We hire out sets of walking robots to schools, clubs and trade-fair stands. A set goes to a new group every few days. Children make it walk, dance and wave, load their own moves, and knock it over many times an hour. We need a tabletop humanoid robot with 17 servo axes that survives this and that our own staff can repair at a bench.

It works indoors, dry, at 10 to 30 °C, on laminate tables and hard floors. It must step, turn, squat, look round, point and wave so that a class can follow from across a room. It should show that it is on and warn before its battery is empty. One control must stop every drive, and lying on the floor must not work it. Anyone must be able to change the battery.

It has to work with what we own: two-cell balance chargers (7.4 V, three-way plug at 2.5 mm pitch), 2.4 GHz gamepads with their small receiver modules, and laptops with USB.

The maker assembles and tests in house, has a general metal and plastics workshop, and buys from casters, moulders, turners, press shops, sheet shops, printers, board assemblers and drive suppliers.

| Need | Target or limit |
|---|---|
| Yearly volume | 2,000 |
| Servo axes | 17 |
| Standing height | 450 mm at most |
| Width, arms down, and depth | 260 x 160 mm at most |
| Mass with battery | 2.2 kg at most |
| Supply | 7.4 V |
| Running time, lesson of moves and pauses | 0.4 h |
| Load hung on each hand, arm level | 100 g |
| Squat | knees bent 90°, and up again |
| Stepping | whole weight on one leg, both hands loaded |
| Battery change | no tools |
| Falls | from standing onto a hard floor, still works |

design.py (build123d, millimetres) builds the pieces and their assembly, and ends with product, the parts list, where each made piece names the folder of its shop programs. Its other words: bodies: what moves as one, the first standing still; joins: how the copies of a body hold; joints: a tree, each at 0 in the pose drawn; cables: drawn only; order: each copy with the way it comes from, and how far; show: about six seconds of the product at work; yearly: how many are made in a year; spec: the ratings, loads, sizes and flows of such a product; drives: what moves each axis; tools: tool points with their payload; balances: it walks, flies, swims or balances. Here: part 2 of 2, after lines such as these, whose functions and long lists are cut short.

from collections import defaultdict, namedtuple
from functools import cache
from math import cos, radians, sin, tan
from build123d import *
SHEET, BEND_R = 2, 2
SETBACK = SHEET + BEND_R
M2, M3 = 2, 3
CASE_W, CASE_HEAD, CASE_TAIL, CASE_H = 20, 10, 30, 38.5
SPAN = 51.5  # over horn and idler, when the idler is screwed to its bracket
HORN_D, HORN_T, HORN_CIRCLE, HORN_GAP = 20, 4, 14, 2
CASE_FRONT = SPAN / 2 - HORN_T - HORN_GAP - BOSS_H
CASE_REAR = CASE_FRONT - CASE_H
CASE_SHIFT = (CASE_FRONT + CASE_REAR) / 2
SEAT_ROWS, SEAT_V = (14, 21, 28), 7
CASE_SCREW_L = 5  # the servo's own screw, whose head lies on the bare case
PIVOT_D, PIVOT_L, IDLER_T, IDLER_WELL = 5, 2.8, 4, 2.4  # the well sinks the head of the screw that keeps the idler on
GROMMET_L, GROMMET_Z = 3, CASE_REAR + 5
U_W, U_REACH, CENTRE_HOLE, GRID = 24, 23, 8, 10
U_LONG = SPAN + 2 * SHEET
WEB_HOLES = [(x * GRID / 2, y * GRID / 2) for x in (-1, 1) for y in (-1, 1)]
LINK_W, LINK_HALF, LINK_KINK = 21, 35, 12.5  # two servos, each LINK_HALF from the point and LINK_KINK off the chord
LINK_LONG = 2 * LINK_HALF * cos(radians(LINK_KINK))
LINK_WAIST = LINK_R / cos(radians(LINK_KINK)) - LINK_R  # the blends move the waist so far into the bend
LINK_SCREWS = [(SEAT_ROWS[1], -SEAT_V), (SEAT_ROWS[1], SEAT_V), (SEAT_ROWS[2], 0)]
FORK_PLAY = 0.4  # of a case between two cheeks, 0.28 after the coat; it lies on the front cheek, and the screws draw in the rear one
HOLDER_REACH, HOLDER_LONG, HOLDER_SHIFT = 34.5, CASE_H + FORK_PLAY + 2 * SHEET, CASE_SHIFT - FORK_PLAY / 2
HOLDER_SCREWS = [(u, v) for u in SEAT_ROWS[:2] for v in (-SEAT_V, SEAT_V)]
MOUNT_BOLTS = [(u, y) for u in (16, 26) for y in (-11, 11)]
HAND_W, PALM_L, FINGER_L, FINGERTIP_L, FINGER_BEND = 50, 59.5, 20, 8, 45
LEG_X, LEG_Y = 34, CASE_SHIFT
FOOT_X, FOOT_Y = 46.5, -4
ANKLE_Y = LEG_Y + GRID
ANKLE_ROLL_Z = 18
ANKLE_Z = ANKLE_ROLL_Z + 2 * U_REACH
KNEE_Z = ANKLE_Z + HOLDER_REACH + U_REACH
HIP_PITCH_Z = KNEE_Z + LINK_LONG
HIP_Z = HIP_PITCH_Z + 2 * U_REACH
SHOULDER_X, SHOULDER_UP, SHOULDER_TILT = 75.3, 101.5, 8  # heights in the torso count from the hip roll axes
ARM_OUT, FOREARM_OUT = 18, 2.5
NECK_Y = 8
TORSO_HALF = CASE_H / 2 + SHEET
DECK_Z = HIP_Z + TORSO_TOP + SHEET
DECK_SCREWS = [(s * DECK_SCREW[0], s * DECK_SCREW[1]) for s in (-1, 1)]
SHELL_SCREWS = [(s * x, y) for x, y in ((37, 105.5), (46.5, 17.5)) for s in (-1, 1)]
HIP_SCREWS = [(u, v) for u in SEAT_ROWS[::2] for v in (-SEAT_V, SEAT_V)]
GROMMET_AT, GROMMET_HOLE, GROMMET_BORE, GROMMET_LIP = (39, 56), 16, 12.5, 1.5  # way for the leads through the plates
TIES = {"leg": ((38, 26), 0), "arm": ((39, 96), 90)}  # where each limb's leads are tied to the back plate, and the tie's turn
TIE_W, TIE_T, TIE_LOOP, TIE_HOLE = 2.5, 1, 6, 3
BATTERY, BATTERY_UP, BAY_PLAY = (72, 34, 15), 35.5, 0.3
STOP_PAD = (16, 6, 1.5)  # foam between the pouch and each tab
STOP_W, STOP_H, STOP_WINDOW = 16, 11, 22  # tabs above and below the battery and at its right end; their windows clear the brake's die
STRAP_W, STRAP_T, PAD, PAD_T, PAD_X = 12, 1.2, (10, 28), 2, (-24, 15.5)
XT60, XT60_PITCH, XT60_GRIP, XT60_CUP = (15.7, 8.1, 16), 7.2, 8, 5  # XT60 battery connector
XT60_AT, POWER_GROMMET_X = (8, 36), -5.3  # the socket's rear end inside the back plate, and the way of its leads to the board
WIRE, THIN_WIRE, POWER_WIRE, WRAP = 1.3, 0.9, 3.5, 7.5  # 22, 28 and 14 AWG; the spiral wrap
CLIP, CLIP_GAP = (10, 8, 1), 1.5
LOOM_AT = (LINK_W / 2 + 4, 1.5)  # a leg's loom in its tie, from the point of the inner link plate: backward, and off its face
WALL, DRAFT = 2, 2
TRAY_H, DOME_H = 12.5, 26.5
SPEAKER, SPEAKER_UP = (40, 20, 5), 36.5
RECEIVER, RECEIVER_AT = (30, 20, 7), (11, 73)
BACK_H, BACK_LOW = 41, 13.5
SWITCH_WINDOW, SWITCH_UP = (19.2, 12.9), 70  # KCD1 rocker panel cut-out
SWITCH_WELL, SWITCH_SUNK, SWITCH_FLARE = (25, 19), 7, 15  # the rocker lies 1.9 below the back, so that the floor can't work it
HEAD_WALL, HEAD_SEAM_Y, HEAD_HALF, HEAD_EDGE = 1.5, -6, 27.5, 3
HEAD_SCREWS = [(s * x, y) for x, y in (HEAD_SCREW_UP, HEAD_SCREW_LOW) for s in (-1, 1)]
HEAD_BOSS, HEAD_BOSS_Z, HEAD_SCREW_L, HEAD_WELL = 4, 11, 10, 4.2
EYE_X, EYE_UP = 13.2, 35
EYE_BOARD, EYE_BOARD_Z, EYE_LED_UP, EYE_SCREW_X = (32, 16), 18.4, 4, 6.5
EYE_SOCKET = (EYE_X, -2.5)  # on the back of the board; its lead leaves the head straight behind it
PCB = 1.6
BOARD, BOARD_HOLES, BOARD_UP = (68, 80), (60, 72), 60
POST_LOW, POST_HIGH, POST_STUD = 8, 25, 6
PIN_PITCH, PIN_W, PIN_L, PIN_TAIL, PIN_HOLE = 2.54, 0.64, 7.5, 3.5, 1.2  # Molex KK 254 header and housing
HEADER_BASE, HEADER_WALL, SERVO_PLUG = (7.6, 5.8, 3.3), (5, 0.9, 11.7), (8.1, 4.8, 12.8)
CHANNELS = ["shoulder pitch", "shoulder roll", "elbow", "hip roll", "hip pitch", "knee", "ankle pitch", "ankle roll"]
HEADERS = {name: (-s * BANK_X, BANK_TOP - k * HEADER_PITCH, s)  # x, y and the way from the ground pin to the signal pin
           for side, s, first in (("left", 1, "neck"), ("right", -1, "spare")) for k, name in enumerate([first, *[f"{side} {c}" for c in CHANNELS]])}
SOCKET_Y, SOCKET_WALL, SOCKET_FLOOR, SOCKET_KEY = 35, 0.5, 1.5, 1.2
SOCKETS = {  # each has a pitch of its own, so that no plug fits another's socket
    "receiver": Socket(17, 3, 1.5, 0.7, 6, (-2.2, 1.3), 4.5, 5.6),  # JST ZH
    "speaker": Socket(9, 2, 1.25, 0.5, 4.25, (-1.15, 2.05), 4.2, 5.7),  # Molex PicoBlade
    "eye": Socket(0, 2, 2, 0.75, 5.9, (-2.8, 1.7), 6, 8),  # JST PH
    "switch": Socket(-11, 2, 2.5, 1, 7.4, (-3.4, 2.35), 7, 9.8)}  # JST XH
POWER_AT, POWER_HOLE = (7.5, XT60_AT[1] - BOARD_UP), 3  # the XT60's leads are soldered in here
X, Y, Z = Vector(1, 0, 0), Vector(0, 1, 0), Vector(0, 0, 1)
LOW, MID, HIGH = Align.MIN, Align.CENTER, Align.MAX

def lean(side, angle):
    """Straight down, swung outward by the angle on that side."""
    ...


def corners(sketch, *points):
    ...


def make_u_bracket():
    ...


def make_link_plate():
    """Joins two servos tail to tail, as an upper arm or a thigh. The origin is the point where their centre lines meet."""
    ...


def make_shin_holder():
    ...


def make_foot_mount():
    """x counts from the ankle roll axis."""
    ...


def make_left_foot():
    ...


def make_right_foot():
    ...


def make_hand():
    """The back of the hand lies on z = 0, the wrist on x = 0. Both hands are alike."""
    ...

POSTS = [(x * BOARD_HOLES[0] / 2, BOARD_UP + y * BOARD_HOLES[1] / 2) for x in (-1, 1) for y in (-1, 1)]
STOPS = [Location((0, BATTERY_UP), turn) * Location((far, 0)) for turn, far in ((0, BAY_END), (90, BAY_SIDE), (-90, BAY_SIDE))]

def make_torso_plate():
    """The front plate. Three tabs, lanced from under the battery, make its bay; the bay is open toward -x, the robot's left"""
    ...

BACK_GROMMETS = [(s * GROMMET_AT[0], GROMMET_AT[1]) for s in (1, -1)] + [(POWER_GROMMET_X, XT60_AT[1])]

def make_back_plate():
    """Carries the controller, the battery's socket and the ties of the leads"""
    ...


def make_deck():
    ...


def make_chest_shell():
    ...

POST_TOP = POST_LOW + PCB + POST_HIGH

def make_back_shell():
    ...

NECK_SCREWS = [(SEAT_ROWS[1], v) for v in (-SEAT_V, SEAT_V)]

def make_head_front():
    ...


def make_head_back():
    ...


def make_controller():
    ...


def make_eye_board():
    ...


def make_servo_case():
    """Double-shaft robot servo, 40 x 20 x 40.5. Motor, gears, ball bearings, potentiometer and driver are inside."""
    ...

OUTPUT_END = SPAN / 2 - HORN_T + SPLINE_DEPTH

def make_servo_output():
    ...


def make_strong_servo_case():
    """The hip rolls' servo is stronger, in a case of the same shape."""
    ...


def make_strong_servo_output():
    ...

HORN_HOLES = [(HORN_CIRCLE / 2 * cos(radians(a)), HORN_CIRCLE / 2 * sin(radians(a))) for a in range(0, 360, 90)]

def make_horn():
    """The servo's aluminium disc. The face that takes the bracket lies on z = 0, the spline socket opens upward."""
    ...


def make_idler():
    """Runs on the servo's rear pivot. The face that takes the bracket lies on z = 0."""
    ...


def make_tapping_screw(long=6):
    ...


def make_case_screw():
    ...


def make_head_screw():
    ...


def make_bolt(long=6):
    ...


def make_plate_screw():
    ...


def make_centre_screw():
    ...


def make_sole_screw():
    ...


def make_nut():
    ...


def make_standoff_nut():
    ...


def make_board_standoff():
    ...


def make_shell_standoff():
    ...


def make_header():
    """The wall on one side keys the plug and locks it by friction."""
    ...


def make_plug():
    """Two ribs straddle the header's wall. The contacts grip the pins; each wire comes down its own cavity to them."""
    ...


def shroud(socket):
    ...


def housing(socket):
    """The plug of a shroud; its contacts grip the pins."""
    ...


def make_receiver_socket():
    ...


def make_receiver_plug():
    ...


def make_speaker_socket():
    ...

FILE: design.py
def make_speaker_plug():
    return housing(SOCKETS["speaker"])


def make_eye_socket():
    return shroud(SOCKETS["eye"])


def make_eye_plug():
    return housing(SOCKETS["eye"])


def make_switch_socket():
    return shroud(SOCKETS["switch"])


def make_switch_plug():
    return housing(SOCKETS["switch"])


def xt60_outline(inset):
    with BuildSketch() as outline:
        Rectangle(XT60[0] - 2 * inset, XT60[1] - 2 * inset)
        chamfer(outline.vertices().group_by(Axis.X)[0], 2.6 - 0.6 * inset)
    return outline.sketch


def make_battery_socket():
    """The pins' solder cups stand out behind z = 0."""
    with BuildPart() as socket:
        extrude(xt60_outline(0), XT60[2])
        extrude(Plane.XY.offset(XT60[2] - XT60_GRIP) * xt60_outline(0.9), XT60_GRIP, mode=Mode.SUBTRACT)
        with BuildSketch(Plane.XY.offset(-XT60_CUP)):
            with GridLocations(XT60_PITCH, 0, 2, 1):
                Circle(1.75)
        extrude(amount=XT60_CUP + XT60[2] - 1)
    return socket.part


def make_battery_plug():
    with BuildPart() as plug:
        extrude(Plane.XY.offset(XT60[2]) * xt60_outline(0.95), -XT60_GRIP)
        extrude(Plane.XY.offset(XT60[2]) * xt60_outline(0), XT60_GRIP)
        with Locations((0, 0, XT60[2])):
            with GridLocations(XT60_PITCH, 0, 2, 1):
                Cylinder(2, XT60_GRIP + XT60_CUP, align=(MID, MID, LOW))
                Cylinder(1.74, XT60_GRIP, align=(MID, MID, HIGH), mode=Mode.SUBTRACT)
    return plug.part


BALANCE, BALANCE_PITCH = (7.5, 9.8, 4.1), 2.5  # JST XH, three ways


def make_balance_plug():
    """Its wires enter at x = 0; a balance charger's pins enter from the far end."""
    with BuildPart() as plug:
        Box(*BALANCE, align=(LOW, MID, LOW))
        with BuildSketch(Plane.YZ.offset(BALANCE[0])):
            with Locations((0, BALANCE[2] / 2)):
                with GridLocations(BALANCE_PITCH, 0, 3, 1):
                    Rectangle(1, 1)
        extrude(amount=-5, mode=Mode.SUBTRACT)
    return plug.part


def make_battery():
    with BuildPart() as pack:
        Box(*BATTERY, align=(MID, MID, LOW))
        fillet(pack.edges().filter_by(Axis.X), 2)
    return pack.part


def make_battery_pad():
    with BuildPart() as pad:
        with BuildSketch():
            RectangleRounded(*PAD, 2)
        extrude(amount=-PAD_T)
    return pad.part


def make_stop_pad():
    with BuildPart() as pad:
        with BuildSketch():
            RectangleRounded(*STOP_PAD[:2], 1)
        extrude(amount=-STOP_PAD[2])
    return pad.part


def make_strap():
    """Lengthwise round the battery, its pads and the front plate. It shuts the bay's open end, and is opened there."""
    inside = BATTERY[2] + PAD_T + SHEET
    with BuildPart() as strap:
        with BuildSketch(Plane.XZ):
            with Locations((0, BATTERY[2] - inside / 2)):
                RectangleRounded(BATTERY[0] + 2 * STRAP_T, inside + 2 * STRAP_T, 2)
                Rectangle(BATTERY[0], inside, mode=Mode.SUBTRACT)
        extrude(amount=STRAP_W / 2, both=True)
    return strap.part


def make_switch():
    with BuildPart() as switch:
        Box(21, 15, 2, align=(MID, MID, LOW))
        Box(19, 12.7, 11, align=(MID, MID, HIGH))
        with BuildSketch(Plane.XZ):
            Polygon((-8.3, 2), (8.3, 2), (8.3, 5.1), (0, 3.1), (-8.3, 3.1), align=None)
        extrude(amount=5, both=True)
        with Locations([(x, 0, -11) for x in (-3.5, 3.5)]):
            Box(0.8, 4.8, 6.1, align=(MID, MID, HIGH))
    return switch.part


def make_grommet():
    """Its groove takes the sheet, from z = 0 down."""
    inside, lip = GROMMET_BORE / 2, GROMMET_HOLE / 2 + GROMMET_LIP
    with BuildPart() as grommet:
        with BuildSketch(Plane.XZ) as section:
            with Locations((inside, -SHEET / 2)):
                RectangleRounded(lip - inside, SHEET + 2 * GROMMET_LIP, 0.7, align=(LOW, MID))
            with Locations((GROMMET_HOLE / 2, -SHEET / 2)):
                Rectangle(2 * GROMMET_LIP, SHEET, align=(LOW, MID), mode=Mode.SUBTRACT)
        revolve(section.sketch, Axis.Z)
    return grommet.part


def plate_tie(wide, high):
    """Round what it holds and, through two holes, the sheet below z = 0; its tail is cut off."""
    with BuildPart() as tie:
        with BuildSketch(Plane.XZ):
            with Locations((0, (high - SHEET) / 2)):
                RectangleRounded(wide + 2 * TIE_T, high + SHEET + 2 * TIE_T, 1.5)
                Rectangle(wide, high + SHEET, mode=Mode.SUBTRACT)
        extrude(amount=TIE_W / 2, both=True)
        with Locations((0, 0, high)):
            Box(4.5, 4.5, 3.5, align=(MID, MID, LOW))
    return tie.part


def make_cable_tie():
    return plate_tie(TIE_LOOP, TIE_LOOP)


def make_socket_tie():
    return plate_tie(*XT60[:2])


def make_loom_tie():
    """Round a leg's loom and the waist of the link plate below z = 0, through the gap between the thigh's servos."""
    (x, z), r, near = LOOM_AT, WRAP / 2, -LINK_W / 2 / cos(radians(LINK_KINK))
    with BuildPart() as tie:
        with BuildSketch(Plane.XZ):
            with BuildSketch(mode=Mode.PRIVATE) as held:
                Polygon((near, -SHEET), (x + r, -SHEET), (x + r, z + r), (x - r / 2, z + r), (near, 0), align=None)
                fillet(corners(held, (x + r, -SHEET), (x + r, z + r)), r - 0.5)
            offset(held.sketch, TIE_T)
            add(held.sketch, mode=Mode.SUBTRACT)
        extrude(amount=TIE_W / 2, both=True)
        with Locations((x + r, 0, z)):
            Box(3.5, 4.5, 4.5, align=(LOW, MID, MID))
    return tie.part


def make_lead_clip():
    """Sticks on a servo's flank; one flat lead runs along x under its arm."""
    long, wide, base = CLIP
    with BuildPart() as clip:
        Box(*CLIP, align=(MID, MID, LOW))
        with BuildSketch(Plane.YZ):
            with Locations((0, base)):
                Rectangle(wide - 1, CLIP_GAP + base, align=(MID, LOW))
                Rectangle(wide - 3, CLIP_GAP, align=(MID, LOW), mode=Mode.SUBTRACT)
                Rectangle(wide, CLIP_GAP / 2, align=(LOW, LOW), mode=Mode.SUBTRACT)
        extrude(amount=long / 4, both=True)
    return clip.part


def make_eye_led():
    with BuildPart() as led:
        with BuildSketch(Plane.XZ) as lens:
            Polygon((0, 0), (1.9, 0), (1.9, 1), (1.5, 1), (1.5, 5.16), (0, 5.16), align=None)
            fillet(corners(lens, (1.5, 5.16)), 1.4)
        revolve(axis=Axis.Z)
        with GridLocations(PIN_PITCH, 0, 2, 1):
            Box(0.5, 0.5, 4, align=(MID, MID, HIGH))
    return led.part


def make_speaker():
    with BuildPart() as speaker:
        with BuildSketch():
            SlotOverall(*SPEAKER[:2])
        extrude(amount=SPEAKER[2] / 2)
        Cylinder(6.5, SPEAKER[2], align=(MID, MID, LOW))
        with BuildSketch():
            SlotOverall(SPEAKER[0] - 4, SPEAKER[1] - 4)
        extrude(amount=1, taper=45, mode=Mode.SUBTRACT)
    return speaker.part


def make_receiver():
    with BuildPart() as receiver:
        Box(*RECEIVER, align=(MID, MID, LOW))
        fillet(receiver.edges().filter_by(Axis.Z), 2)
    return receiver.part


# ---------------------------------------------------------------- Putting it together
places, bodies, joints, drives, joins, servos = defaultdict(list), defaultdict(list, torso=[]), [], [], [], {}
STALL, SPEED = 1.67, 375  # N m and degrees a second at 7.4 V
RATED = 0.55
STRONG = {"rated": 0.98, "peak": 2.94, "speed": 300}  # the stronger servo of the hip rolls
# A range is what an axis may do when the other limbs are out of its way. The soles are 9 apart, so the two hip rolls together may
# come in by 2 degrees at most: a leg rolls in further only as the other rolls out. Beside the hip, a shoulder comes in by 10 degrees
# or an elbow by 15. These limits that depend on the pose are kept by the motions that are loaded
# Threads into metal get medium thread lock, and those into plastics lock themselves; neither is listed as a join


SIDES = (("left", 1), ("right", -1))
CLIPS = {  # the flank, the place along the case, and the level between its faces
    **{f"{side} {name}": (Y, along, GROMMET_Z) for side, _ in SIDES for name, along in (("hip pitch", 8), ("ankle pitch", 14))},
    "left elbow": (X, 22, 0), "right elbow": (-X, 5, 8)}


def frame(origin, z, x):
    return Plane(origin=origin, x_dir=x, z_dir=z)


def copy(piece, body, plane):
    places[piece].append(plane.location)
    name = f"{piece}-{len(places[piece])}"
    bodies[body].append(name)
    return name


def put(names, way=None, travel=40):
    step = {"put": [names] if isinstance(names, str) else names}
    return step | {"from": [round(v, 5) for v in way], "travel": travel} if way else step


def group(name, steps, way, travel=60):
    return [{"group": name, "steps": steps}, put("@" + name, way, travel)]


def fasten(piece, body, plane, spots, z, way=1):
    """Screws or nuts at these spots of the plane, bearing on its level z and driven from its front (1) or back (-1)."""
    out = plane.z_dir * way
    return put([copy(piece, body, frame(plane.from_local_coords((*p, z)), out, plane.x_dir)) for p in spots], out, 16)


def bolt(body, web):
    """Bolts and nuts through two webs that meet on this plane."""
    return [fasten("Bolt", body, web, WEB_HOLES, -SHEET, -1), fasten("Nut", body, web, WEB_HOLES, SHEET)]


class Servo:
    """One axis: the case on one link, horn and idler on the other, whose bracket has its web toward `web`."""

    def __init__(self, name, centre, horn_way, case_way, web, on, moves, case_on, axis, travel):
        self.name, self.case_body, self.horn_body = name, case_on, moves if case_on == on else on
        self.case, self.horn = frame(centre, horn_way, case_way), frame(centre, horn_way, web)
        strong = name.endswith("hip roll")
        kind = "Strong servo" if strong else "Servo"
        self.unit = [copy(f"{kind} case", self.case_body, self.case), copy(f"{kind} output", self.horn_body, self.horn)]
        servos[name] = self
        joints.append({"name": name, "type": "hinge", "on": on, "moves": moves, "at": centre, "axis": axis, "range": travel})
        drives.append({"joint": name, "by": self.unit, "rated": RATED, "peak": STALL, "speed": SPEED, "brake": False} | (STRONG if strong else {}))

    def discs(self, idler=True):
        """The horn is pushed on and stays; the idler is screwed on at once, so that nothing can drop off before the bracket comes."""
        h = self.horn
        steps = [put(copy("Horn", self.horn_body, frame(h.origin + h.z_dir * SPAN / 2, -h.z_dir, h.x_dir)), h.z_dir, 10)]
        if idler:
            steps += [put(copy("Idler", self.horn_body, h.offset(-SPAN / 2)), -h.z_dir, 10),
                      fasten("Centre screw", self.case_body, self.case, [(0, 0)], CASE_REAR - PIVOT_L, -1)]
        return steps

    def seat(self, spots, way, sheet=SHEET):
        """Screws through a plate into the case's front (1) or rear (-1)."""
        return fasten("Tapping screw", self.case_body, self.case, spots, CASE_SHIFT + way * (CASE_H / 2 + sheet), way)

    def beside(self, toward):
        """The case's frame with y on the flank that looks that way: gives the point (x, y, z), or the direction."""
        c = self.case
        across = c.y_dir * (1 if c.y_dir.dot(toward) > 0 else -1)
        return lambda x, y, z, point=True: c.x_dir * x + across * y + c.z_dir * z + c.origin * point

    def clip(self):
        """Holds the lead to the flank, out of the ring that the bracket's web sweeps."""
        toward, along, level = CLIPS[self.name]
        at = self.beside(toward)
        clip = copy("Lead clip", self.case_body, frame(at(along, CASE_W / 2, level), at(0, 1, 0, False), self.case.x_dir))
        joins.append([clip, self.unit[0], "glue"])
        return put(clip, at(0, 1, 0, False), 10)

    def web(self):
        """The outer face of the U bracket that straddles this servo; z points to the axis."""
        h = self.horn
        return frame(h.origin + h.x_dir * U_REACH, -h.x_dir, h.y_dir)

    def screws(self, idler=True):
        steps = [fasten("Centre screw", self.horn_body, self.horn, [(0, 0)], SPAN / 2), fasten("Plate screw", self.horn_body, self.horn, HORN_HOLES, U_LONG / 2)]
        return steps + [fasten("Tapping screw", self.horn_body, self.horn, HORN_HOLES, -U_LONG / 2, -1)] if idler else steps


def link_plates(a, b):
    """The plane of the plates that join two servos: its origin is their point, and y leads out of the bend."""
    point, out = a.case.origin + a.case.x_dir * LINK_HALF, (a.case.x_dir + b.case.x_dir).normalized()
    return frame(point, a.case.z_dir, out.cross(a.case.z_dir))


def twin(body, a, b):
    """An upper arm or a thigh: two servos between two link plates. Each is screwed fast as it comes."""
    plates = link_plates(a, b)
    rear, front = (copy("Link plate", body, plates.offset(z)) for z in (CASE_REAR - SHEET, CASE_FRONT))
    return [put(rear), *[step for s in (a, b) for step in (put(s.unit, plates.z_dir), s.seat(LINK_SCREWS, -1))],
            put(front, plates.z_dir), a.seat(LINK_SCREWS, 1), b.seat(LINK_SCREWS, 1), *a.discs(), *b.discs()], rear


def cross(body, upper, lower):
    """Two U brackets back to back, at right angles."""
    return [put(copy("U bracket", body, lower.web())), put(copy("U bracket", body, upper.web()), Z), *bolt(body, upper.web())]


def leg(side, s):
    hip, thigh, shin, ankle, foot = (f"{side} {link}" for link in ("hip", "thigh", "shin", "ankle", "foot"))
    at, out = lambda z, y=LEG_Y: Vector(s * LEG_X, y, z), X * s
    forward, rise = -Y * sin(radians(LINK_KINK)), Z * cos(radians(LINK_KINK))
    roll = Servo(f"{side} hip roll", at(HIP_Z), -Y, -out, -Z, "torso", hip, "torso", -Y * s, [-15, 60])
    pitch = Servo(f"{side} hip pitch", at(HIP_PITCH_Z), out, forward - rise, Z, hip, thigh, thigh, -X, [-45, 90])
    knee = Servo(f"{side} knee", at(KNEE_Z), out, forward + rise, -Z, thigh, shin, thigh, X, [0, 110])
    tilt = Servo(f"{side} ankle pitch", at(ANKLE_Z), out, Z, -Z, shin, ankle, shin, -X, [-60, 60])
    rock = Servo(f"{side} ankle roll", at(ANKLE_ROLL_Z, ANKLE_Y), -Y, out, Z, ankle, foot, foot, -Y * s, [-25, 25])
    sole, mount = frame((s * FOOT_X, FOOT_Y, 0), Z, X), frame(at(SHEET, ANKLE_Y - HOLDER_SHIFT), Z, out)
    tail = [(SEAT_ROWS[2], 0), (SEAT_ROWS[2], -s * SEAT_V)]
    corner = fasten("Case screw", foot, rock.case, [(SEAT_ROWS[2], s * SEAT_V)], CASE_FRONT)  # the servo's own, which stays where no bracket takes its place
    holder = frame(knee.web().origin + out * HOLDER_SHIFT, -Z, Y * s)
    shin_steps = [put(copy("Shin holder", shin, holder)), put(copy("U bracket", shin, knee.web()), Z), *bolt(shin, knee.web()),
                  put(tilt.unit, -Z), tilt.seat(HOLDER_SCREWS, 1), tilt.seat(HOLDER_SCREWS, -1, SHEET + FORK_PLAY), *tilt.discs(), tilt.clip()]
    thigh_steps, inner = twin(thigh, pitch, knee)
    tie = copy("Loom tie", thigh, frame(link_plates(pitch, knee).offset(CASE_REAR - SHEET).origin + Y * LINK_WAIST, -out, Y))
    joins.append([tie, inner, "tie"])
    thigh_steps += [pitch.clip(), {"put": [tie], "in_place": "tied"}]
    steps = [put(copy(f"{side.title()} foot", foot, sole)), put(copy("Foot mount", foot, mount), Z),
             fasten("Sole screw", foot, mount, MOUNT_BOLTS, -SHEET, -1), fasten("Nut", foot, mount, MOUNT_BOLTS, SHEET),
             put(rock.unit, Z), rock.seat(tail, 1), corner, rock.seat([*tail, (SEAT_ROWS[0], -s * SEAT_V)], -1, SHEET + FORK_PLAY), *rock.discs(),
             *group(f"{side} ankle cross", cross(ankle, tilt, rock), Z), *rock.screws(),
             *group(shin, shin_steps, Z), *tilt.screws(),
             *group(thigh, thigh_steps, Z), *knee.screws(),
             *group(f"{side} hip cross", cross(hip, roll, pitch), Z), *pitch.screws()]
    return [*group(f"{side} leg", steps, -Z), *roll.screws()]


def arm(side, s):
    shoulder, upper, fore = (f"{side} {link}" for link in ("shoulder", "upper arm", "forearm"))
    out, top, down = lean(s, 90 + SHOULDER_TILT), Vector(s * SHOULDER_X, 0, HIP_Z + SHOULDER_UP), lean(s, FOREARM_OUT)
    diagonal = (lean(s, SHOULDER_TILT) + Y).normalized()
    pitch = Servo(f"{side} shoulder pitch", top - out * (U_REACH + SPAN / 2), out, lean(s, SHOULDER_TILT), diagonal, "torso", shoulder, "torso", -out * s, [-90, 90])
    roll = Servo(f"{side} shoulder roll", top, -Y, lean(s, ARM_OUT + LINK_KINK), -out, shoulder, upper, upper, -Y * s, [-10 - ARM_OUT, 160 - ARM_OUT])
    elbow = Servo(f"{side} elbow", top + lean(s, ARM_OUT) * LINK_LONG, -Y, -lean(s, ARM_OUT - LINK_KINK), down, upper, fore, upper, -Y * s, [-90, 90])
    palm = lean(s, FOREARM_OUT - 90)
    hand = frame(elbow.web().origin - palm * U_W / 2, palm, down)
    fore_steps = [put(copy("U bracket", fore, elbow.web())), put(copy("Hand", fore, hand), down), fasten("Plate screw", fore, elbow.web(), WEB_HOLES, SHEET)]
    steps = [*twin(upper, roll, elbow)[0], elbow.clip(), *group(fore, fore_steps, down), *elbow.screws()]
    return [put(copy("U bracket", shoulder, roll.web()), out), *pitch.screws(idler=False), *group(f"{side} arm", steps, out), *roll.screws()]


front, back = frame((0, -TORSO_HALF, HIP_Z), -Y, X), frame((0, TORSO_HALF, HIP_Z), Y, -X)
board = frame(back.from_local_coords((0, BOARD_UP, POST_LOW)), Y, -X)
head = frame((0, HEAD_SEAM_Y, DECK_Z), -Y, X)
eyes = frame(head.from_local_coords((0, EYE_UP - EYE_LED_UP, EYE_BOARD_Z)), -Y, X)
eye_socket = frame(eyes.from_local_coords((*EYE_SOCKET, 0)), Y, -Z)
bay = frame(front.from_local_coords((0, BATTERY_UP, -SHEET - PAD_T)), Y, -X)
inlet = frame((XT60_AT[0], TORSO_HALF - SHEET - XT60[1] / 2, HIP_Z + XT60_AT[1]), X, Z)
balance = frame(bay.from_local_coords((5 - BATTERY[0] / 2, (BALANCE[1] - BATTERY[1]) / 2 + 1, BATTERY[2])), Y, -X)


def connect(body, pcb, plane, kind=None, used=True):
    """A keyed socket soldered into the board, and the plug that grips its pins; without a kind, a servo's."""
    names, seat = ((f"{kind.title()} socket", f"{kind.title()} plug"), 0) if kind else (("Header", "Plug"), HEADER_BASE[2])
    socket, plugs = copy(names[0], body, plane), [copy(names[1], body, plane.offset(seat))] if used else []
    joins.append([socket, pcb, "solder"])
    joins.extend([plug, socket, "press"] for plug in plugs)  # sprung contacts, pushed on and pulled off by hand
    return socket, plugs


def on(plane, x, y, z=0, turn=1):
    return frame(plane.from_local_coords((x, y, z)), plane.z_dir, plane.x_dir * turn)


def grommets(plate, plane, spots):
    """Their x is the product's."""
    rings = [copy("Grommet", "torso", on(plane, x * plane.x_dir.X, y)) for x, y in spots]
    joins.extend([ring, plate, "snap"] for ring in rings)
    return put(rings, plane.z_dir, 10)


def spine():
    """The back plate with the controller and the battery's socket, whose leads are threaded through the grommet and soldered in."""
    plate, pcb = copy("Back plate", "torso", frame(back.origin, -Y, X)), copy("Controller", "torso", board)
    sockets, plugs = zip(*[connect("torso", pcb, on(board, x, y, PCB, turn), used=name != "spare") for name, (x, y, turn) in HEADERS.items()],
                         *[connect("torso", pcb, on(board, socket.x, SOCKET_Y, PCB), kind) for kind, socket in SOCKETS.items()])
    socket = copy("Battery socket", "torso", inlet)
    tie = copy("Socket tie", "torso", frame(inlet.from_local_coords((0, 0, XT60[2] / 2)) + Y * XT60[1] / 2, -Y, Z))
    joins.extend([[tie, socket, "tie"], [tie, plate, "tie"]])
    return [put(plate), grommets(plate, back, BACK_GROMMETS), fasten("Board standoff", "torso", back, POSTS, 0), fasten("Standoff nut", "torso", back, POSTS, -SHEET, -1),
            *group("controller", [put(pcb), put(list(sockets), Y, 15)], Y), fasten("Shell standoff", "torso", back, POSTS, POST_LOW + PCB),
            put(socket, -Y, 15), {"put": [tie], "in_place": "tied"}], sum(plugs, [])


def torso(back_plate):
    """Each of four servos is screwed to the front plate as it comes, and the back plate closes on them. The battery slides in at the left."""
    hips, shoulders = ([servos[f"{side} {name}"] for side, _ in SIDES] for name in ("hip roll", "shoulder pitch"))
    row = lambda s, way: [(u, v) for u, v in HIP_SCREWS if (s.case.y_dir * v).dot(way) > 0]
    inside = frame(front.origin, Y, -X)
    plate, stops = copy("Torso plate", "torso", inside), [Plane(inside.location * stop).offset((STOP_H + SETBACK) / 2) for stop in STOPS]
    pads, battery, strap = [copy("Battery pad", "torso", on(bay, x, 0)) for x in PAD_X], copy("Battery", "torso", bay), copy("Strap", "torso", bay)
    taps, supply = copy("Balance plug", "torso", balance), copy("Battery plug", "torso", inlet)
    liners = [copy("Stop pad", "torso", frame(stop.origin, -stop.x_dir, stop.y_dir)) for stop in stops]
    joins.extend([pad, plate, "glue"] for pad in pads + liners)
    joins.extend([[strap, battery, "tie"], [strap, plate, "tie"]])  # closed by hook and loop, not by a knot
    joins.append([supply, "Battery socket-1", "press"])  # sprung contacts, pushed on and pulled off by hand
    return [put(plate), grommets(plate, front, [(-GROMMET_AT[0], GROMMET_AT[1])]), put(pads, Y), *[put(liner, -stop.x_dir, 10) for liner, stop in zip(liners, stops)],
            *[step for s in hips for step in (put(s.unit, Y), s.seat(HIP_SCREWS, 1))],
            *[step for s in shoulders for step in (put(s.unit, Y), s.seat(row(s, -Y), 1))],
            *group("back plate", back_plate, Y), *[s.seat(HIP_SCREWS, -1) for s in hips], *[s.seat(row(s, Y), 1) for s in shoulders],
            put([battery, taps], X, 95), {"put": [strap], "in_place": "threaded"}, put(supply, X, 40),
            *[step for s in hips + shoulders for step in s.discs(idler=s in hips)]]


def neck():
    """The neck servo stands on its horn. The back of the head is screwed on top of its case."""
    yaw = Servo("neck", Vector(0, NECK_Y, DECK_Z + SPAN / 2), -Z, -Y, (X + Y).normalized(), "torso", "head", "head", Z, [-90, 90])
    deck = frame((0, 0, DECK_Z - SHEET), Z, X)
    stem = [put(yaw.unit), *yaw.discs(idler=False), put(copy("Deck", "torso", deck), -Z), *yaw.screws(idler=False)]
    pcb, lamps = copy("Eye board", "head", eyes), [copy("Eye LED", "head", frame(eyes.from_local_coords((s * EYE_X, EYE_LED_UP, PCB)), -Y, Z)) for _, s in SIDES]
    socket, plug = connect("head", pcb, eye_socket, "eye")
    joins.extend([lamp, pcb, "solder"] for lamp in lamps)
    face = [put(copy("Head front", "head", head)), *group("eyes", [put(pcb), put(lamps, -Y, 10), put(socket, Y, 15)], Y),
            fasten("Tapping screw", "head", eyes, [(-EYE_SCREW_X, 0), (EYE_SCREW_X, 0)], 0, -1), put(plug, Y, 25)]
    return [*group("neck", stem, Z), fasten("Plate screw", "torso", deck, DECK_SCREWS, SHEET),
            put(copy("Head back", "head", head), Y), yaw.seat(NECK_SCREWS, -1, HEAD_WALL),
            *group("face", face, -Y), fasten("Head screw", "head", head, HEAD_SCREWS, HEAD_BOSS_Z - WALL, -1) | {"travel": 55}]


def electrics(plugs):
    """The leads are plugged in and tied; receiver and loudspeaker go in the chest, the switch in the back shell."""
    receiver = copy("Receiver", "torso", on(front, *RECEIVER_AT))
    chest, speaker = copy("Chest shell", "torso", front), copy("Speaker", "torso", frame(front.from_local_coords((0, SPEAKER_UP, DOME_H - WALL)), Y, X))
    cover, switch = copy("Back shell", "torso", back), copy("Switch", "torso", on(back, 0, SWITCH_UP, BACK_H - SWITCH_SUNK))
    ties = [copy("Cable tie", "torso", on(back, s * x, y).rotated((0, turn, 0))) for (x, y), turn in TIES.values() for _, s in SIDES]
    joins.extend([[speaker, chest, "glue"], *[[tie, "Back plate-1", "tie"] for tie in ties]])
    joins.append([receiver, "Torso plate-1", "glue"])  # double-sided tape
    joins.append([switch, cover, "snap"])
    return [put(receiver, -Y), put(plugs, Y, 25), {"put": ties, "in_place": "tied"},
            *group("chest", [put(chest), put(speaker, Y)], -Y), fasten("Plate screw", "torso", front, SHELL_SCREWS, WALL) | {"travel": 35},
            *group("back", [put(cover), put(switch, Y, 25)], Y), fasten("Centre screw", "torso", back, POSTS, POST_TOP + WALL)]


limbs = [step for build in (leg, arm) for side, s in SIDES for step in build(side, s)]
back_plate, board_plugs = spine()
order = [*torso(back_plate), *limbs, *neck(), *electrics(board_plugs)]

# ---------------------------------------------------------------- Leads
# Rails
#   VBAT  7.4 V (8.4 full) from the pack, which gives 45 A, by 14 AWG leads and the XT60 pair (60 A) to fuses F1 and F2.
#         All 17 servos at stall draw 36 A (41 from a full pack); walking draws about 10.
#   VL    left bank, nine servos, 19 A at stall: behind F1 (25 A) and power transistor Q2.
#   VR    right bank, eight servos, 17 A at stall: behind F2 (25 A) and Q3.
#         The rocker switch carries only the gate current of Q2 and Q3. It is the stop: opened or unplugged, it cuts every drive.
#   VAUX  from VL through resettable fuse F3 (0.5 A): eyes, loudspeaker, and diode D4 to the logic.
#   +3V3  from regulator U2, 80 mA: microcontroller U1 and the receiver. D4 and C12 carry it through the servos' dips.
# Loads
#   Each servo has its driver and potentiometer inside, draws 2 A at stall (a hip roll 3 A) and has no brake. Its lead (brown ground, red supply,
#   orange pulse) ends in a keyed 4 A plug on the header of its name in HEADERS, each on an output of U1 and behind a resettable
#   fuse of its own that holds 2 A and opens at 3.5: a chafed lead or a burnt servo drops out alone.
#   Eyes: 20 mA from VAUX. Receiver: ground, +3V3 and data to USART2_RX of U1. Loudspeaker: VAUX through R8, switched by Q1.
#   USB socket J2 carries data only; TVS array U3 leads a discharge on either line to the ground plane.
# Charging
#   The robot has no charging inlet. At the open left flank the XT60 is pulled, the strap opened and the pack slid out, without
#   tools, for a 2S balance charger. U1 watches the voltage, and sounds the alarm and stops the pulses before the pack is empty.
# Lengths of the servos' leads: ankles 600; knees, hip pitches and elbows 450; the others 300. What is over lies in the back shell.
# Inside a U bracket a lead curls round the case's head within 20 of the axis, under the web that sweeps 21 to 26, and leaves along
# the flank, where the web never comes. The looms cross the knees between the legs, clear of the brackets' ears. Loops behind
# ankles, hips, shoulders and neck give each joint its range; loops inside chest and back shell let each be lifted clear before it
# is unplugged
# The right elbow's lead is clipped close to its servo, not left hanging where the bracket would strike it
BROWN, RED, ORANGE, CLEAR = "#4a2616 plastic", "#d22a1c plastic", "#f08a1c plastic", "#dcc8cc plastic"
THREE = {-1: BROWN, 0: RED, 1: ORANGE}
RIBBON = WIRE + 0.05  # from wire to wire
ARCH, LEAD_PITCH, WRAP_GAP = 7.5, 0.9, 0.8  # over a plug; of leads that lie on each other in a bundle; between the turns of a wrap
cables = []


def run(points):
    """Points of a lead as (body, place) or (body, place, direction); a missing direction follows the neighbours."""
    at = [Vector(p[1]) for p in points]
    chords = [(b - a).normalized() for a, b in zip(at, at[1:])]
    ways = [Vector(p[2]) if len(p) > 2 else a + b for p, a, b in zip(points, chords[:1] + chords, chords + chords[-1:])]
    return [(p[0], place, way.normalized()) for p, place, way in zip(points, at, ways)]


def cable(d, finish, points):
    cables.append({"d": d, "finish": finish, "through": [[body, [round(v, 2) for v in p], [round(v, 3) for v in way]] for body, p, way in points]})


def wrap(points):
    points = run(points)
    for (a, start, leave), (b, end, come) in zip(points, points[1:]):
        cable(WRAP, CLEAR, [(a, start + leave * WRAP_GAP / 2, leave), (b, end - come * WRAP_GAP / 2, come)])


def lead(points, first, last, wires=THREE, d=WIRE, flat=1, straight=1):
    """Wires side by side. first is the step from wire to wire over its first `flat` points, last that over its last `straight`."""
    points = run(points)
    steps = [(first - way * first.dot(way)).normalized() * first.length for _, _, way in points[:flat]]
    free, across = points[flat - 1:len(points) - straight + 1], [last.normalized()]
    for (_, _, a), (_, _, b) in zip(free[::-1], free[-2::-1]):
        across.insert(0, across[0] - (a + b) * (across[0].dot(b) / (1 + a.dot(b))))
    twist, spans = across[0].get_signed_angle(steps[-1], free[0][2]), len(free) - 1
    steps += [across[k].rotate(Axis((0, 0, 0), free[k][2]), twist * (1 - k / spans)) * (d + 0.05) for k in range(1, spans)] + [last] * straight
    for k, finish in wires.items():
        cable(d, finish, [(body, p + step * k, way) for (body, p, way), step in zip(points, steps)])


def arch(x, y, top, contact, come):
    """The end of a lead that arches over, heading `come`, into its plug on the controller."""
    at = lambda high: board.from_local_coords((x, y, PCB + high))
    return [("torso", at(top + ARCH) - come * ARCH, come), ("torso", at(top), -Y), ("torso", at(contact), -Y)]


def servo_lead(name, held, loose, inward=True):
    """From the grommet, flat through the points that are `held`, and on to its header, from outside the bank or from inside."""
    servo, (x, y, turn) = servos[name], HEADERS[name]
    grommet = (servo.case_body, servo.case.from_local_coords((-CASE_HEAD - GROMMET_L, 0, GROMMET_Z)), -servo.case.x_dir)
    rise = [("torso", board.from_local_coords((x - turn * (ARCH + 5.5), y, PCB + HEADER_BASE[2] + SERVO_PLUG[2] + 1.5)), Y)] if inward else []
    end = arch(x, y, HEADER_BASE[2] + SERVO_PLUG[2], HEADER_BASE[2] + PIN_L, X * turn * (-1 if inward else 1))
    lead([grommet, *held, *loose, *rise, *end], servo.case.z_dir * RIBBON, board.x_dir * turn * PIN_PITCH, flat=1 + len(held), straight=2)


def small_lead(kind, points, first, come, wires=THREE):
    socket = SOCKETS[kind]
    lead([*points, *arch(socket.x, SOCKET_Y, socket.mated, socket.high - 1, come)], first, board.x_dir * socket.pitch, wires, THIN_WIRE, straight=2)


def curl(name, points):
    """Round the case's head, by points in its own frame, and through its clip."""
    servo, (toward, along, level) = servos[name], CLIPS[name]
    at, lying = servo.beside(toward), CASE_W / 2 + CLIP[2] + CLIP_GAP / 2
    return [(servo.case_body, at(*p[:3]), *[at(*way, False) for way in p[3:]])
            for p in [*points, *[(along + k * CLIP[0] / 3, lying, level, (1, 0, 0)) for k in (-1, 1)]]]


TIGHT_CURL = [(-18, 5, GROMMET_Z, (0, 1, 0)), (-10, 12, GROMMET_Z, (1, 0, 0))]

ELBOW_CURL = {side: [(-18, 5.5, -14.5, (0, 1, 0.4)), (-13, 12.5, -7), *bow] for side, bow in (("left", [(-3, 18, -1), (7, 17.5, 0)]), ("right", [(-6, 14.5, 3)]))}
KNEE_CURL = [(18.2, -3, 102.8, (0, -1, -0.2)), (14, -12, 107.5), (11, -16, 117), (9.5, -15.5, 129), (6.5, -8, 139), (7, -0.5, 147)]
LOOM_TIE = (LEG_X + CASE_REAR - SHEET - LOOM_AT[1], LEG_Y - LINK_HALF * sin(radians(LINK_KINK)) + LINK_WAIST + LOOM_AT[0], KNEE_Z + LINK_LONG / 2, (0, 0, 1))
SHIN_LOOM = {"left": [(3, 21, 70), (2.5, 19, 81), (1.5, 17, 92), (0.5, 15, 103)], "right": [(3, 29, 70), (2, 27.5, 81), (1.5, 25.5, 92), (1, 23.5, 103)]}
THIGH_LOOM = {"left": [(1, 12, 120), (1.5, 9, 135), (5.5, 6.5, 146), LOOM_TIE, (7, 9.5, 167), (2, 16, 177), (1, 25, 185)],
              "right": [(1, 20, 120), (1.5, 15.5, 137), (6, 9, 147), LOOM_TIE, (8.5, 11, 167), (7.5, 21, 173), (8, 31, 180)]}
HIP_LOOP = [("thigh", 12, 41, 188), ("hip", 40, 53, 190), ("hip", 53, 58, 208), ("hip", 46, 52, 228), ("torso", 39, 36, 243)]
ANKLE_LOOP = [("foot", 10, 29, 21), ("ankle", 3, 48, 31), ("ankle", 3, 47, 54)]
ARM_WRAP = {"left": [(106, 26, 308), (99, 34, 314), (91, 40, 319)],
            "right": [(111, -8, 285), (112.5, -5, 296), (111, 1, 305), (107.5, 10, 313), (104, 21, 318.5), (98, 31, 320), (90, 40, 319)]}
SHOULDER_ARC = [(63, 16.5, 353.5, (-1, 0.2, 0.1)), (52.5, 22, 350.5), (50, 34, 341), (58, 45, 329), (72, 48, 320)]
SHOULDER_LOOP = [("shoulder", 72, 55, 308), ("torso", 61, 53, 308), ("torso", 58, 42, 322)]


def through(s, dx, dz):
    """Two points of a lead that crosses the back plate inside its grommet, so far off the centre."""
    x, z = s * GROMMET_AT[0] + dx, HIP_Z + GROMMET_AT[1] + dz
    return [("torso", (x, TORSO_HALF + y, z), Y) for y in (-4, 3)]


def limb_leads(side, s):
    at = lambda link, x, y, z, *way: (link if link == "torso" else f"{side} {link}", (s * x, y, z), *[(s * w[0], w[1], w[2]) for w in way])
    along = lambda link, points: [at(link, *p) for p in points]
    stacked = lambda points, k: [at(link, x, y + k * LEAD_PITCH, z, *way) for link, x, y, z, *way in points]
    (leg_x, leg_up), (arm_x, arm_up), tied = TIES["leg"][0], TIES["arm"][0], TORSO_HALF + TIE_LOOP / 2
    loom = [("shin", *p) for p in SHIN_LOOM[side]] + [("thigh", *p) for p in THIGH_LOOM[side]]
    trunk = [*loom, *HIP_LOOP, ("torso", leg_x, tied, HIP_Z + leg_up, (0, 0, 1)), ("torso", leg_x + 1.5, tied + 6, HIP_Z + leg_up + 8, (0, 1, 0.3))]
    starts = {"ankle roll": (0, [], [at(*p) for p in ANKLE_LOOP]),
              "ankle pitch": (3, curl(f"{side} ankle pitch", TIGHT_CURL), [at("shin", 12, 15, 92)]),
              "knee": (7, along("thigh", KNEE_CURL[:1]), along("thigh", KNEE_CURL[1:])),
              "hip pitch": (9, curl(f"{side} hip pitch", TIGHT_CURL), along("thigh", [(17.5, 8, 169), (12, 12, 166, (-1, 0.5, 0.2))]))}
    for k, (name, (join, held, start)) in enumerate(starts.items()):
        servo_lead(f"{side} {name}", held, [*start, *stacked(trunk[join:], 1.5 - k)])
    wrap([at(*p) for p in loom])
    servo_lead(f"{side} hip roll", along("torso", [(51.2, 14.5, 240.5, (0, 0, 1))]), [*along("torso", [(48, 16.5, 253), (47, 15, 270), (44.5, 9, 284)]), *through(s, 0, 1)])
    servo_lead(f"{side} shoulder pitch", [], along("torso", [(9.1, 4.5, 344.6, (0, 1, 0)), (8, 22, 340.5), (8, 38, 338), (10, 49, 328)]), inward=False)
    trunk = [*SHOULDER_LOOP, ("torso", 50, 30, HIP_Z + arm_up), ("torso", arm_x, tied, HIP_Z + arm_up, (-1, 0, 0)),
             ("torso", 33.8, tied + 0.5, HIP_Z + arm_up - 5.5, (0, 0, -1)), ("torso", arm_x, tied + 6, HIP_Z + arm_up - 16)]
    servo_lead(f"{side} shoulder roll", [], [*along("shoulder", SHOULDER_ARC), *stacked(trunk, 1)])
    outside = along("upper arm", ARM_WRAP[side])
    servo_lead(f"{side} elbow", curl(f"{side} elbow", ELBOW_CURL[side]), [*(outside if s > 0 else outside[1:]), at("upper arm", 81, 49, 316), *stacked(trunk, -1)])
    wrap(outside)


for side, s in SIDES:
    limb_leads(side, s)
fixed = lambda *points: [("torso", p) for p in points]
servo_lead("neck", [], [("head", (0, 37, 387)), ("head", (2, 54, 374)), ("torso", (4, 47, 358)), ("torso", (4, 36, 347), (0, 0, -1)), *fixed((6, 44, 338), (11, 52, 329))], inward=False)
TWO = {-0.5: BROWN, 0.5: RED}
pin = eye_socket.origin + Y * (SOCKETS["eye"].high - 1)
small_lead("eye", [("head", pin, Y), ("head", (pin.X, HEAD_SEAM_Y + HEAD_HALF, pin.Z), Y), ("head", (10, 44, 380)), ("head", (3, 59, 369)), ("torso", (-3, 48, 356)),
                   ("torso", (-2, 37, 347), (0, 0, -1))], eye_socket.x_dir * SOCKETS["eye"].pitch, -Z, TWO)
across = lambda dx, dz: [("torso", (dx - GROMMET_AT[0], -TORSO_HALF - 3, HIP_Z + GROMMET_AT[1] + dz), Y), *through(-1, dx, dz)]
small_lead("receiver", [("torso", front.from_local_coords((RECEIVER_AT[0] - RECEIVER[0] / 2, RECEIVER_AT[1], RECEIVER[2] / 2)), -X), *fixed((-24, -32, 302), (-36, -32, 295)),
                        *across(-2.7, -1), *fixed((-42, 38, 306), (-38, 45, 318), (-31, 47, 324))], Z * THIN_WIRE, (X + Z).normalized())
small_lead("speaker", [("torso", front.from_local_coords((-12, SPEAKER_UP, DOME_H - WALL - SPEAKER[2] / 2)), Y),
                       *fixed((-6, -32, 268), (12, -31, 272), (13, -33, 287), (-6, -33, 291), (-26, -31, 290)),
                       *across(2.5, -1.5), *fixed((-38, 38, 305), (-36, 47, 320), (-24, 48, 322))], Z * 3, (X + Z).normalized(), {-0.5: RED, 0.5: BROWN})
small_lead("switch", [("torso", back.from_local_coords((0, SWITCH_UP - 2.4, BACK_H - SWITCH_SUNK - 15)), -Z), *fixed((0, 44, 290), (3, 50, 272), (13, 51, 268), (18, 49, 284), (16, 47, 308))],
           X * 7, Z, {-0.5: BROWN, 0.5: ORANGE})
POLES, pack_end = {-0.5: "black plastic", 0.5: RED}, lambda up: bay.from_local_coords((-BATTERY[0] / 2, up, BATTERY[2] / 2))
lead([("torso", pack_end(11), X), *fixed((45.5, -6, HIP_Z + 44.5), (49.5, 2.5, HIP_Z + 40.5), (46.5, 11, HIP_Z + 37)),
      ("torso", inlet.from_local_coords((0, 0, XT60[2] + XT60_GRIP + XT60_CUP)), -X)], Z * POWER_WIRE, Z * XT60_PITCH, POLES, POWER_WIRE)
cups, turning = inlet.from_local_coords((0, 0, -XT60_CUP)), XT60_AT[0] - XT60_CUP + POWER_AT[0]
lead([*[("torso", cups + Vector(-sin(a), 1 - cos(a)) * turning, Vector(-cos(a), sin(a))) for a in map(radians, (0, 45, 90))],
      ("torso", board.from_local_coords((*POWER_AT, 0)), Y)], Z * XT60_PITCH, Z * XT60_PITCH, POLES, POWER_WIRE, straight=3)
taps = balance.from_local_coords((0, 0, BALANCE[2] / 2))
lead([("torso", pack_end(taps.Z - bay.origin.Z), X), ("torso", (45, -4, taps.Z), Y), ("torso", taps, -X)], Z * THIN_WIRE, Z * BALANCE_PITCH,
     {-1: "black plastic", 0: "white plastic", 1: RED}, THIN_WIRE)


if __name__ == "__main__":
    def copies(piece, shape):
        return [place * shape for place in places[piece]]

    assembly = Compound(children=[
        *copies("Torso plate", make_torso_plate()),  # Torso plate
        *copies("Back plate", make_back_plate()),  # Back plate
        *copies("Deck", make_deck()),  # Deck
        *copies("U bracket", make_u_bracket()),  # U bracket
        *copies("Link plate", make_link_plate()),  # Link plate
        *copies("Shin holder", make_shin_holder()),  # Shin holder
        *copies("Foot mount", make_foot_mount()),  # Foot mount
        *copies("Left foot", make_left_foot()),  # Left foot
        *copies("Right foot", make_right_foot()),  # Right foot
        *copies("Hand", make_hand()),  # Hand
        *copies("Chest shell", make_chest_shell()),  # Chest shell
        *copies("Back shell", make_back_shell()),  # Back shell
        *copies("Head front", make_head_front()),  # Head front
        *copies("Head back", make_head_back()),  # Head back
        *copies("Horn", make_horn()),  # Horn
        *copies("Idler", make_idler()),  # Idler
        *copies("Controller", make_controller()),  # Controller
        *copies("Eye board", make_eye_board()),  # Eye board
        *copies("Servo case", make_servo_case()),  # Servo case
        *copies("Servo output", make_servo_output()),  # Servo output
        *copies("Strong servo case", make_strong_servo_case()),  # Strong servo case
        *copies("Strong servo output", make_strong_servo_output()),  # Strong servo output
        *copies("Battery", make_battery()),  # Battery
        *copies("Balance plug", make_balance_plug()),  # Balance plug
        *copies("Battery pad", make_battery_pad()),  # Battery pad
        *copies("Stop pad", make_stop_pad()),  # Stop pad
        *copies("Strap", make_strap()),  # Strap
        *copies("Battery socket", make_battery_socket()),  # Battery socket
        *copies("Battery plug", make_battery_plug()),  # Battery plug
        *copies("Header", make_header()),  # Header
        *copies("Plug", make_plug()),  # Plug
        *copies("Receiver socket", make_receiver_socket()),  # Receiver socket
        *copies("Receiver plug", make_receiver_plug()),  # Receiver plug
        *copies("Speaker socket", make_speaker_socket()),  # Speaker socket
        *copies("Speaker plug", make_speaker_plug()),  # Speaker plug
        *copies("Eye socket", make_eye_socket()),  # Eye socket
        *copies("Eye plug", make_eye_plug()),  # Eye plug
        *copies("Switch socket", make_switch_socket()),  # Switch socket
        *copies("Switch plug", make_switch_plug()),  # Switch plug
        *copies("Switch", make_switch()),  # Switch
        *copies("Grommet", make_grommet()),  # Grommet
        *copies("Cable tie", make_cable_tie()),  # Cable tie
        *copies("Socket tie", make_socket_tie()),  # Socket tie
        *copies("Loom tie", make_loom_tie()),  # Loom tie
        *copies("Lead clip", make_lead_clip()),  # Lead clip
        *copies("Eye LED", make_eye_led()),  # Eye LED
        *copies("Speaker", make_speaker()),  # Speaker
        *copies("Receiver", make_receiver()),  # Receiver
        *copies("Board standoff", make_board_standoff()),  # Board standoff
        *copies("Shell standoff", make_shell_standoff()),  # Shell standoff
        *copies("Tapping screw", make_tapping_screw()),  # Tapping screw
        *copies("Case screw", make_case_screw()),  # Case screw
        *copies("Head screw", make_head_screw()),  # Head screw
        *copies("Centre screw", make_centre_screw()),  # Centre screw
        *copies("Bolt", make_bolt()),  # Bolt
        *copies("Plate screw", make_plate_screw()),  # Plate screw
        *copies("Sole screw", make_sole_screw()),  # Sole screw
        *copies("Nut", make_nut()),  # Nut
        *copies("Standoff nut", make_standoff_nut()),  # Standoff nut
    ])


def made(folder, material, finish):
    return {"folder": folder, "material": material, "finish": finish}


def thread(male, start, end):
    return {"male": male, "d": M3, "pitch": 0.5, "from": [0, 0, start], "to": [0, 0, end]}


def post(long, grams):
    return {"bought": f"brass hex standoff M3 x {long} male-female", "material": "brass C360", "finish": "brass", "grams": grams,
            "threads": [thread(True, 0, -POST_STUD), thread(False, long, long - POST_STUD)]}


def pose(seconds, both=None, left=None, right=None, neck=0):
    angles = {f"{side} {name}": {**(both or {}), **(own or {})}.get(name.replace(" ", "_"), 0) for side, own in (("left", left), ("right", right)) for name in CHANNELS}
    return {"move": angles | {"neck": neck}, "seconds": seconds}


ALUMINIUM, WHITE, BLACK = "aluminium 5052-H32", "white paint", "#1c1c1e paint"
SERVO = "double-shaft digital robot servo 40 x 20 x 40.5, 7.4 V 2 A, 17 kg cm, metal gears, two ball bearings, 22 AWG lead of 300, 450 or 600 as ordered"
STRONG_SERVO = "double-shaft digital robot servo 40 x 20 x 40.5, 7.4 V 3 A, 30 kg cm, metal gears, two ball bearings, 22 AWG lead of 300"
PACK = "LiPo battery pack 2S 7.4 V 1500 mAh 30C with balance lead, and a 45 A protection board that reads its thermistor"
FAMILIES = {"receiver": "JST ZH 3-pin 1.5 mm", "speaker": "Molex PicoBlade 2-pin 1.25 mm", "eye": "JST PH 2-pin 2 mm", "switch": "JST XH 2-pin 2.5 mm"}
STEP = dict(hip_pitch=35, knee=65, ankle_pitch=30, hip_roll=8, ankle_roll=-8, shoulder_pitch=-30)
STANCE = dict(hip_roll=-8, ankle_roll=8, shoulder_pitch=45, elbow=-25)
FINGERTIP = {s: servos[f"{side} elbow"].web().origin + lean(s, FOREARM_OUT) * (PALM_L + FINGER_L * cos(radians(FINGER_BEND))) for side, s in SIDES}

product = {
    "name": "17-axis servo humanoid robot",
    "yearly": 2000,
    "pieces": {
        "Torso plate": made("torso_plate", ALUMINIUM, BLACK),
        "Back plate": made("back_plate", ALUMINIUM, BLACK),
        "Deck": made("deck", ALUMINIUM, BLACK),
        "U bracket": made("u_bracket", ALUMINIUM, WHITE),
        "Link plate": made("link_plate", ALUMINIUM, BLACK),
        "Shin holder": made("shin_holder", ALUMINIUM, WHITE),
        "Foot mount": made("foot_mount", ALUMINIUM, WHITE),
        "Left foot": made("left_foot", ALUMINIUM, WHITE),
        "Right foot": made("right_foot", ALUMINIUM, WHITE),
        "Hand": made("hand", ALUMINIUM, WHITE),
        "Chest shell": made("chest_shell", "ABS", "#ecece8 plastic"),
        "Back shell": made("back_shell", "ABS", "#ecece8 plastic"),
        "Head front": made("head_front", "ABS", "#eeeef0 plastic"),
        "Head back": made("head_back", "ABS", "#eeeef0 plastic"),
        "Controller": made("controller", "FR4", "green"),
        "Eye board": made("eye_board", "FR4", "white"),
        "Servo case": {"bought": SERVO, "material": "PA6-GF30", "finish": "#242426 plastic", "grams": 54,
                       "threads": [thread(False, CASE_REAR - PIVOT_L, CASE_REAR - PIVOT_L + 7.5)]},
        "Servo output": {"bought": SERVO, "material": "brass C360", "finish": "brass", "grams": 2, "threads": [thread(False, OUTPUT_END, OUTPUT_END - 7)]},
        "Strong servo case": {"bought": STRONG_SERVO, "material": "PA6-GF30", "finish": "#242426 plastic", "grams": 58,
                              "threads": [thread(False, CASE_REAR - PIVOT_L, CASE_REAR - PIVOT_L + 7.5)]},
        "Strong servo output": {"bought": STRONG_SERVO, "material": "brass C360", "finish": "brass", "grams": 2, "threads": [thread(False, OUTPUT_END, OUTPUT_END - 7)]},
        "Horn": {"bought": "25T disc horn 20 x 4, black anodised, push fit, four M2 on a 14 circle", "material": "aluminium 6061-T6", "finish": "#1c1c1e paint", "grams": 3,
                 "threads": [{"male": False, "d": M2, "pitch": 0.4, "from": [x, y, 0], "to": [x, y, HORN_T]} for x, y in HORN_HOLES]},
        "Idler": {"bought": "idler disc 20 x 4 for a 5 mm rear pivot, four pilots on a 14 circle", "material": "acetal (POM)", "finish": "black plastic", "grams": 1.5},
        "Battery": {"bought": PACK, "finish": "#2a4f9e plastic", "grams": 80},
        "Balance plug": {"bought": PACK, "material": "PA6", "finish": "white plastic", "grams": 0.5},
        "Battery pad": {"bought": f"self-adhesive EVA foam pad {PAD[0]} x {PAD[1]} x {PAD_T}", "material": "foam", "finish": "black plastic", "grams": 0.1},
        "Stop pad": {"bought": "self-adhesive EVA foam pad {} x {} x {}".format(*STOP_PAD), "material": "foam", "finish": "black plastic", "grams": 0.05},
        "Strap": {"bought": "hook-and-loop strap 12 x 250", "material": "fabric", "finish": "black fabric", "grams": 3},
        "Battery socket": {"bought": "XT60 male connector 60 A", "material": "PA6", "finish": "yellow plastic", "grams": 3.4},
        "Battery plug": {"bought": "XT60 female plug 60 A", "material": "PA6", "finish": "yellow plastic", "grams": 3.3},
        "Header": {"bought": "Molex KK 254 polarised 3-pin header 2.54 mm 4 A", "material": "PA6", "finish": "white plastic", "grams": 0.35},
        "Plug": {"bought": "Molex KK 254 polarised 3-pin plug 2.54 mm 4 A", "material": "PA6", "finish": "white plastic", "grams": 0.5},
        **{f"{kind.title()} {part}": {"bought": f"{family} {sold}", "material": "PA6", "finish": "white plastic", "grams": 0.15}
           for kind, family in FAMILIES.items() for part, sold in (("socket", "header"), ("plug", "plug"))},
        "Switch": {"bought": "SWITCH rocker"},
        "Grommet": {"bought": "open rubber grommet for a 16 mm hole in 2 mm sheet, bore 12.5", "material": "rubber", "finish": "black rubber", "grams": 0.7},
        "Cable tie": {"bought": "cable tie 2.5 x 100", "material": "PA6", "finish": "black plastic", "grams": 0.2},
        **{name: {"bought": "cable tie 2.5 x 100", "material": "PA6", "finish": "black plastic", "grams": 0.2} for name in ("Socket tie", "Loom tie")},
        "Lead clip": {"bought": "self-adhesive flat cable clip 10 x 8", "material": "PA6", "finish": "black plastic", "grams": 0.15},
        "Eye LED": {"bought": "LED 3", "finish": "#7d8cff plastic"},
        "Speaker": {"bought": "loudspeaker 40 x 20, 32 ohm 1 W", "finish": "black plastic", "grams": 5},
        "Receiver": {"bought": "2.4 GHz gamepad receiver module 3.3 V 20 mA", "finish": "black plastic", "grams": 4},
        "Board standoff": post(POST_LOW, 1.3),
        "Shell standoff": post(POST_HIGH, 4.4),
        "Tapping screw": {"bought": "TAPPING 2x6"},
        "Case screw": {"bought": f"TAPPING 2x{CASE_SCREW_L}", "finish": "blackened steel"},
        "Head screw": {"bought": f"TAPPING 2x{HEAD_SCREW_L}"},
        "Centre screw": {"bought": "ISO7380 M3x6", "finish": "blackened steel"},
        "Bolt": {"bought": "ISO7045 M2x6"},
        "Plate screw": {"bought": "ISO7045 M2x5"},
        "Sole screw": {"bought": "ISO10642 M2x6"},
        "Nut": {"bought": "ISO4032 M2"},
        "Standoff nut": {"bought": "ISO4032 M3"},
    },
    "bodies": bodies,
    "joins": joins,
    "joints": joints,
    "drives": drives,
    "tools": [{"on": f"Hand-{k + 1}", "at": FINGERTIP[s], "payload_kg": 0.1} for k, (_, s) in enumerate(SIDES)],
    "balances": True,
    "cables": cables,
    "order": order,
    "show": [
        {"light": True, "seconds": 0.3},
        pose(0.8, left=STEP, right=STANCE, neck=-25),
        pose(0.4),
        pose(0.8, left=STANCE, right=STEP, neck=25),
        pose(0.4),
        pose(0.9, dict(hip_pitch=45, knee=85, ankle_pitch=40, shoulder_pitch=85)),
        pose(0.9, dict(shoulder_roll=75, hip_roll=18, ankle_roll=-18), neck=60),
        pose(0.6, right=dict(shoulder_roll=110, elbow=60), left=dict(shoulder_roll=35, elbow=-50), neck=-50),
        pose(0.4, right=dict(shoulder_roll=110, elbow=-10), left=dict(shoulder_roll=35, elbow=-50), neck=-50),
        pose(0.5, dict(shoulder_roll=30)),
        pose(0.4),
    ],
    "spec": {"grams": 1750, "size": [None, None, 405], "volts": 7.4, "run_hours": 0.4},
}
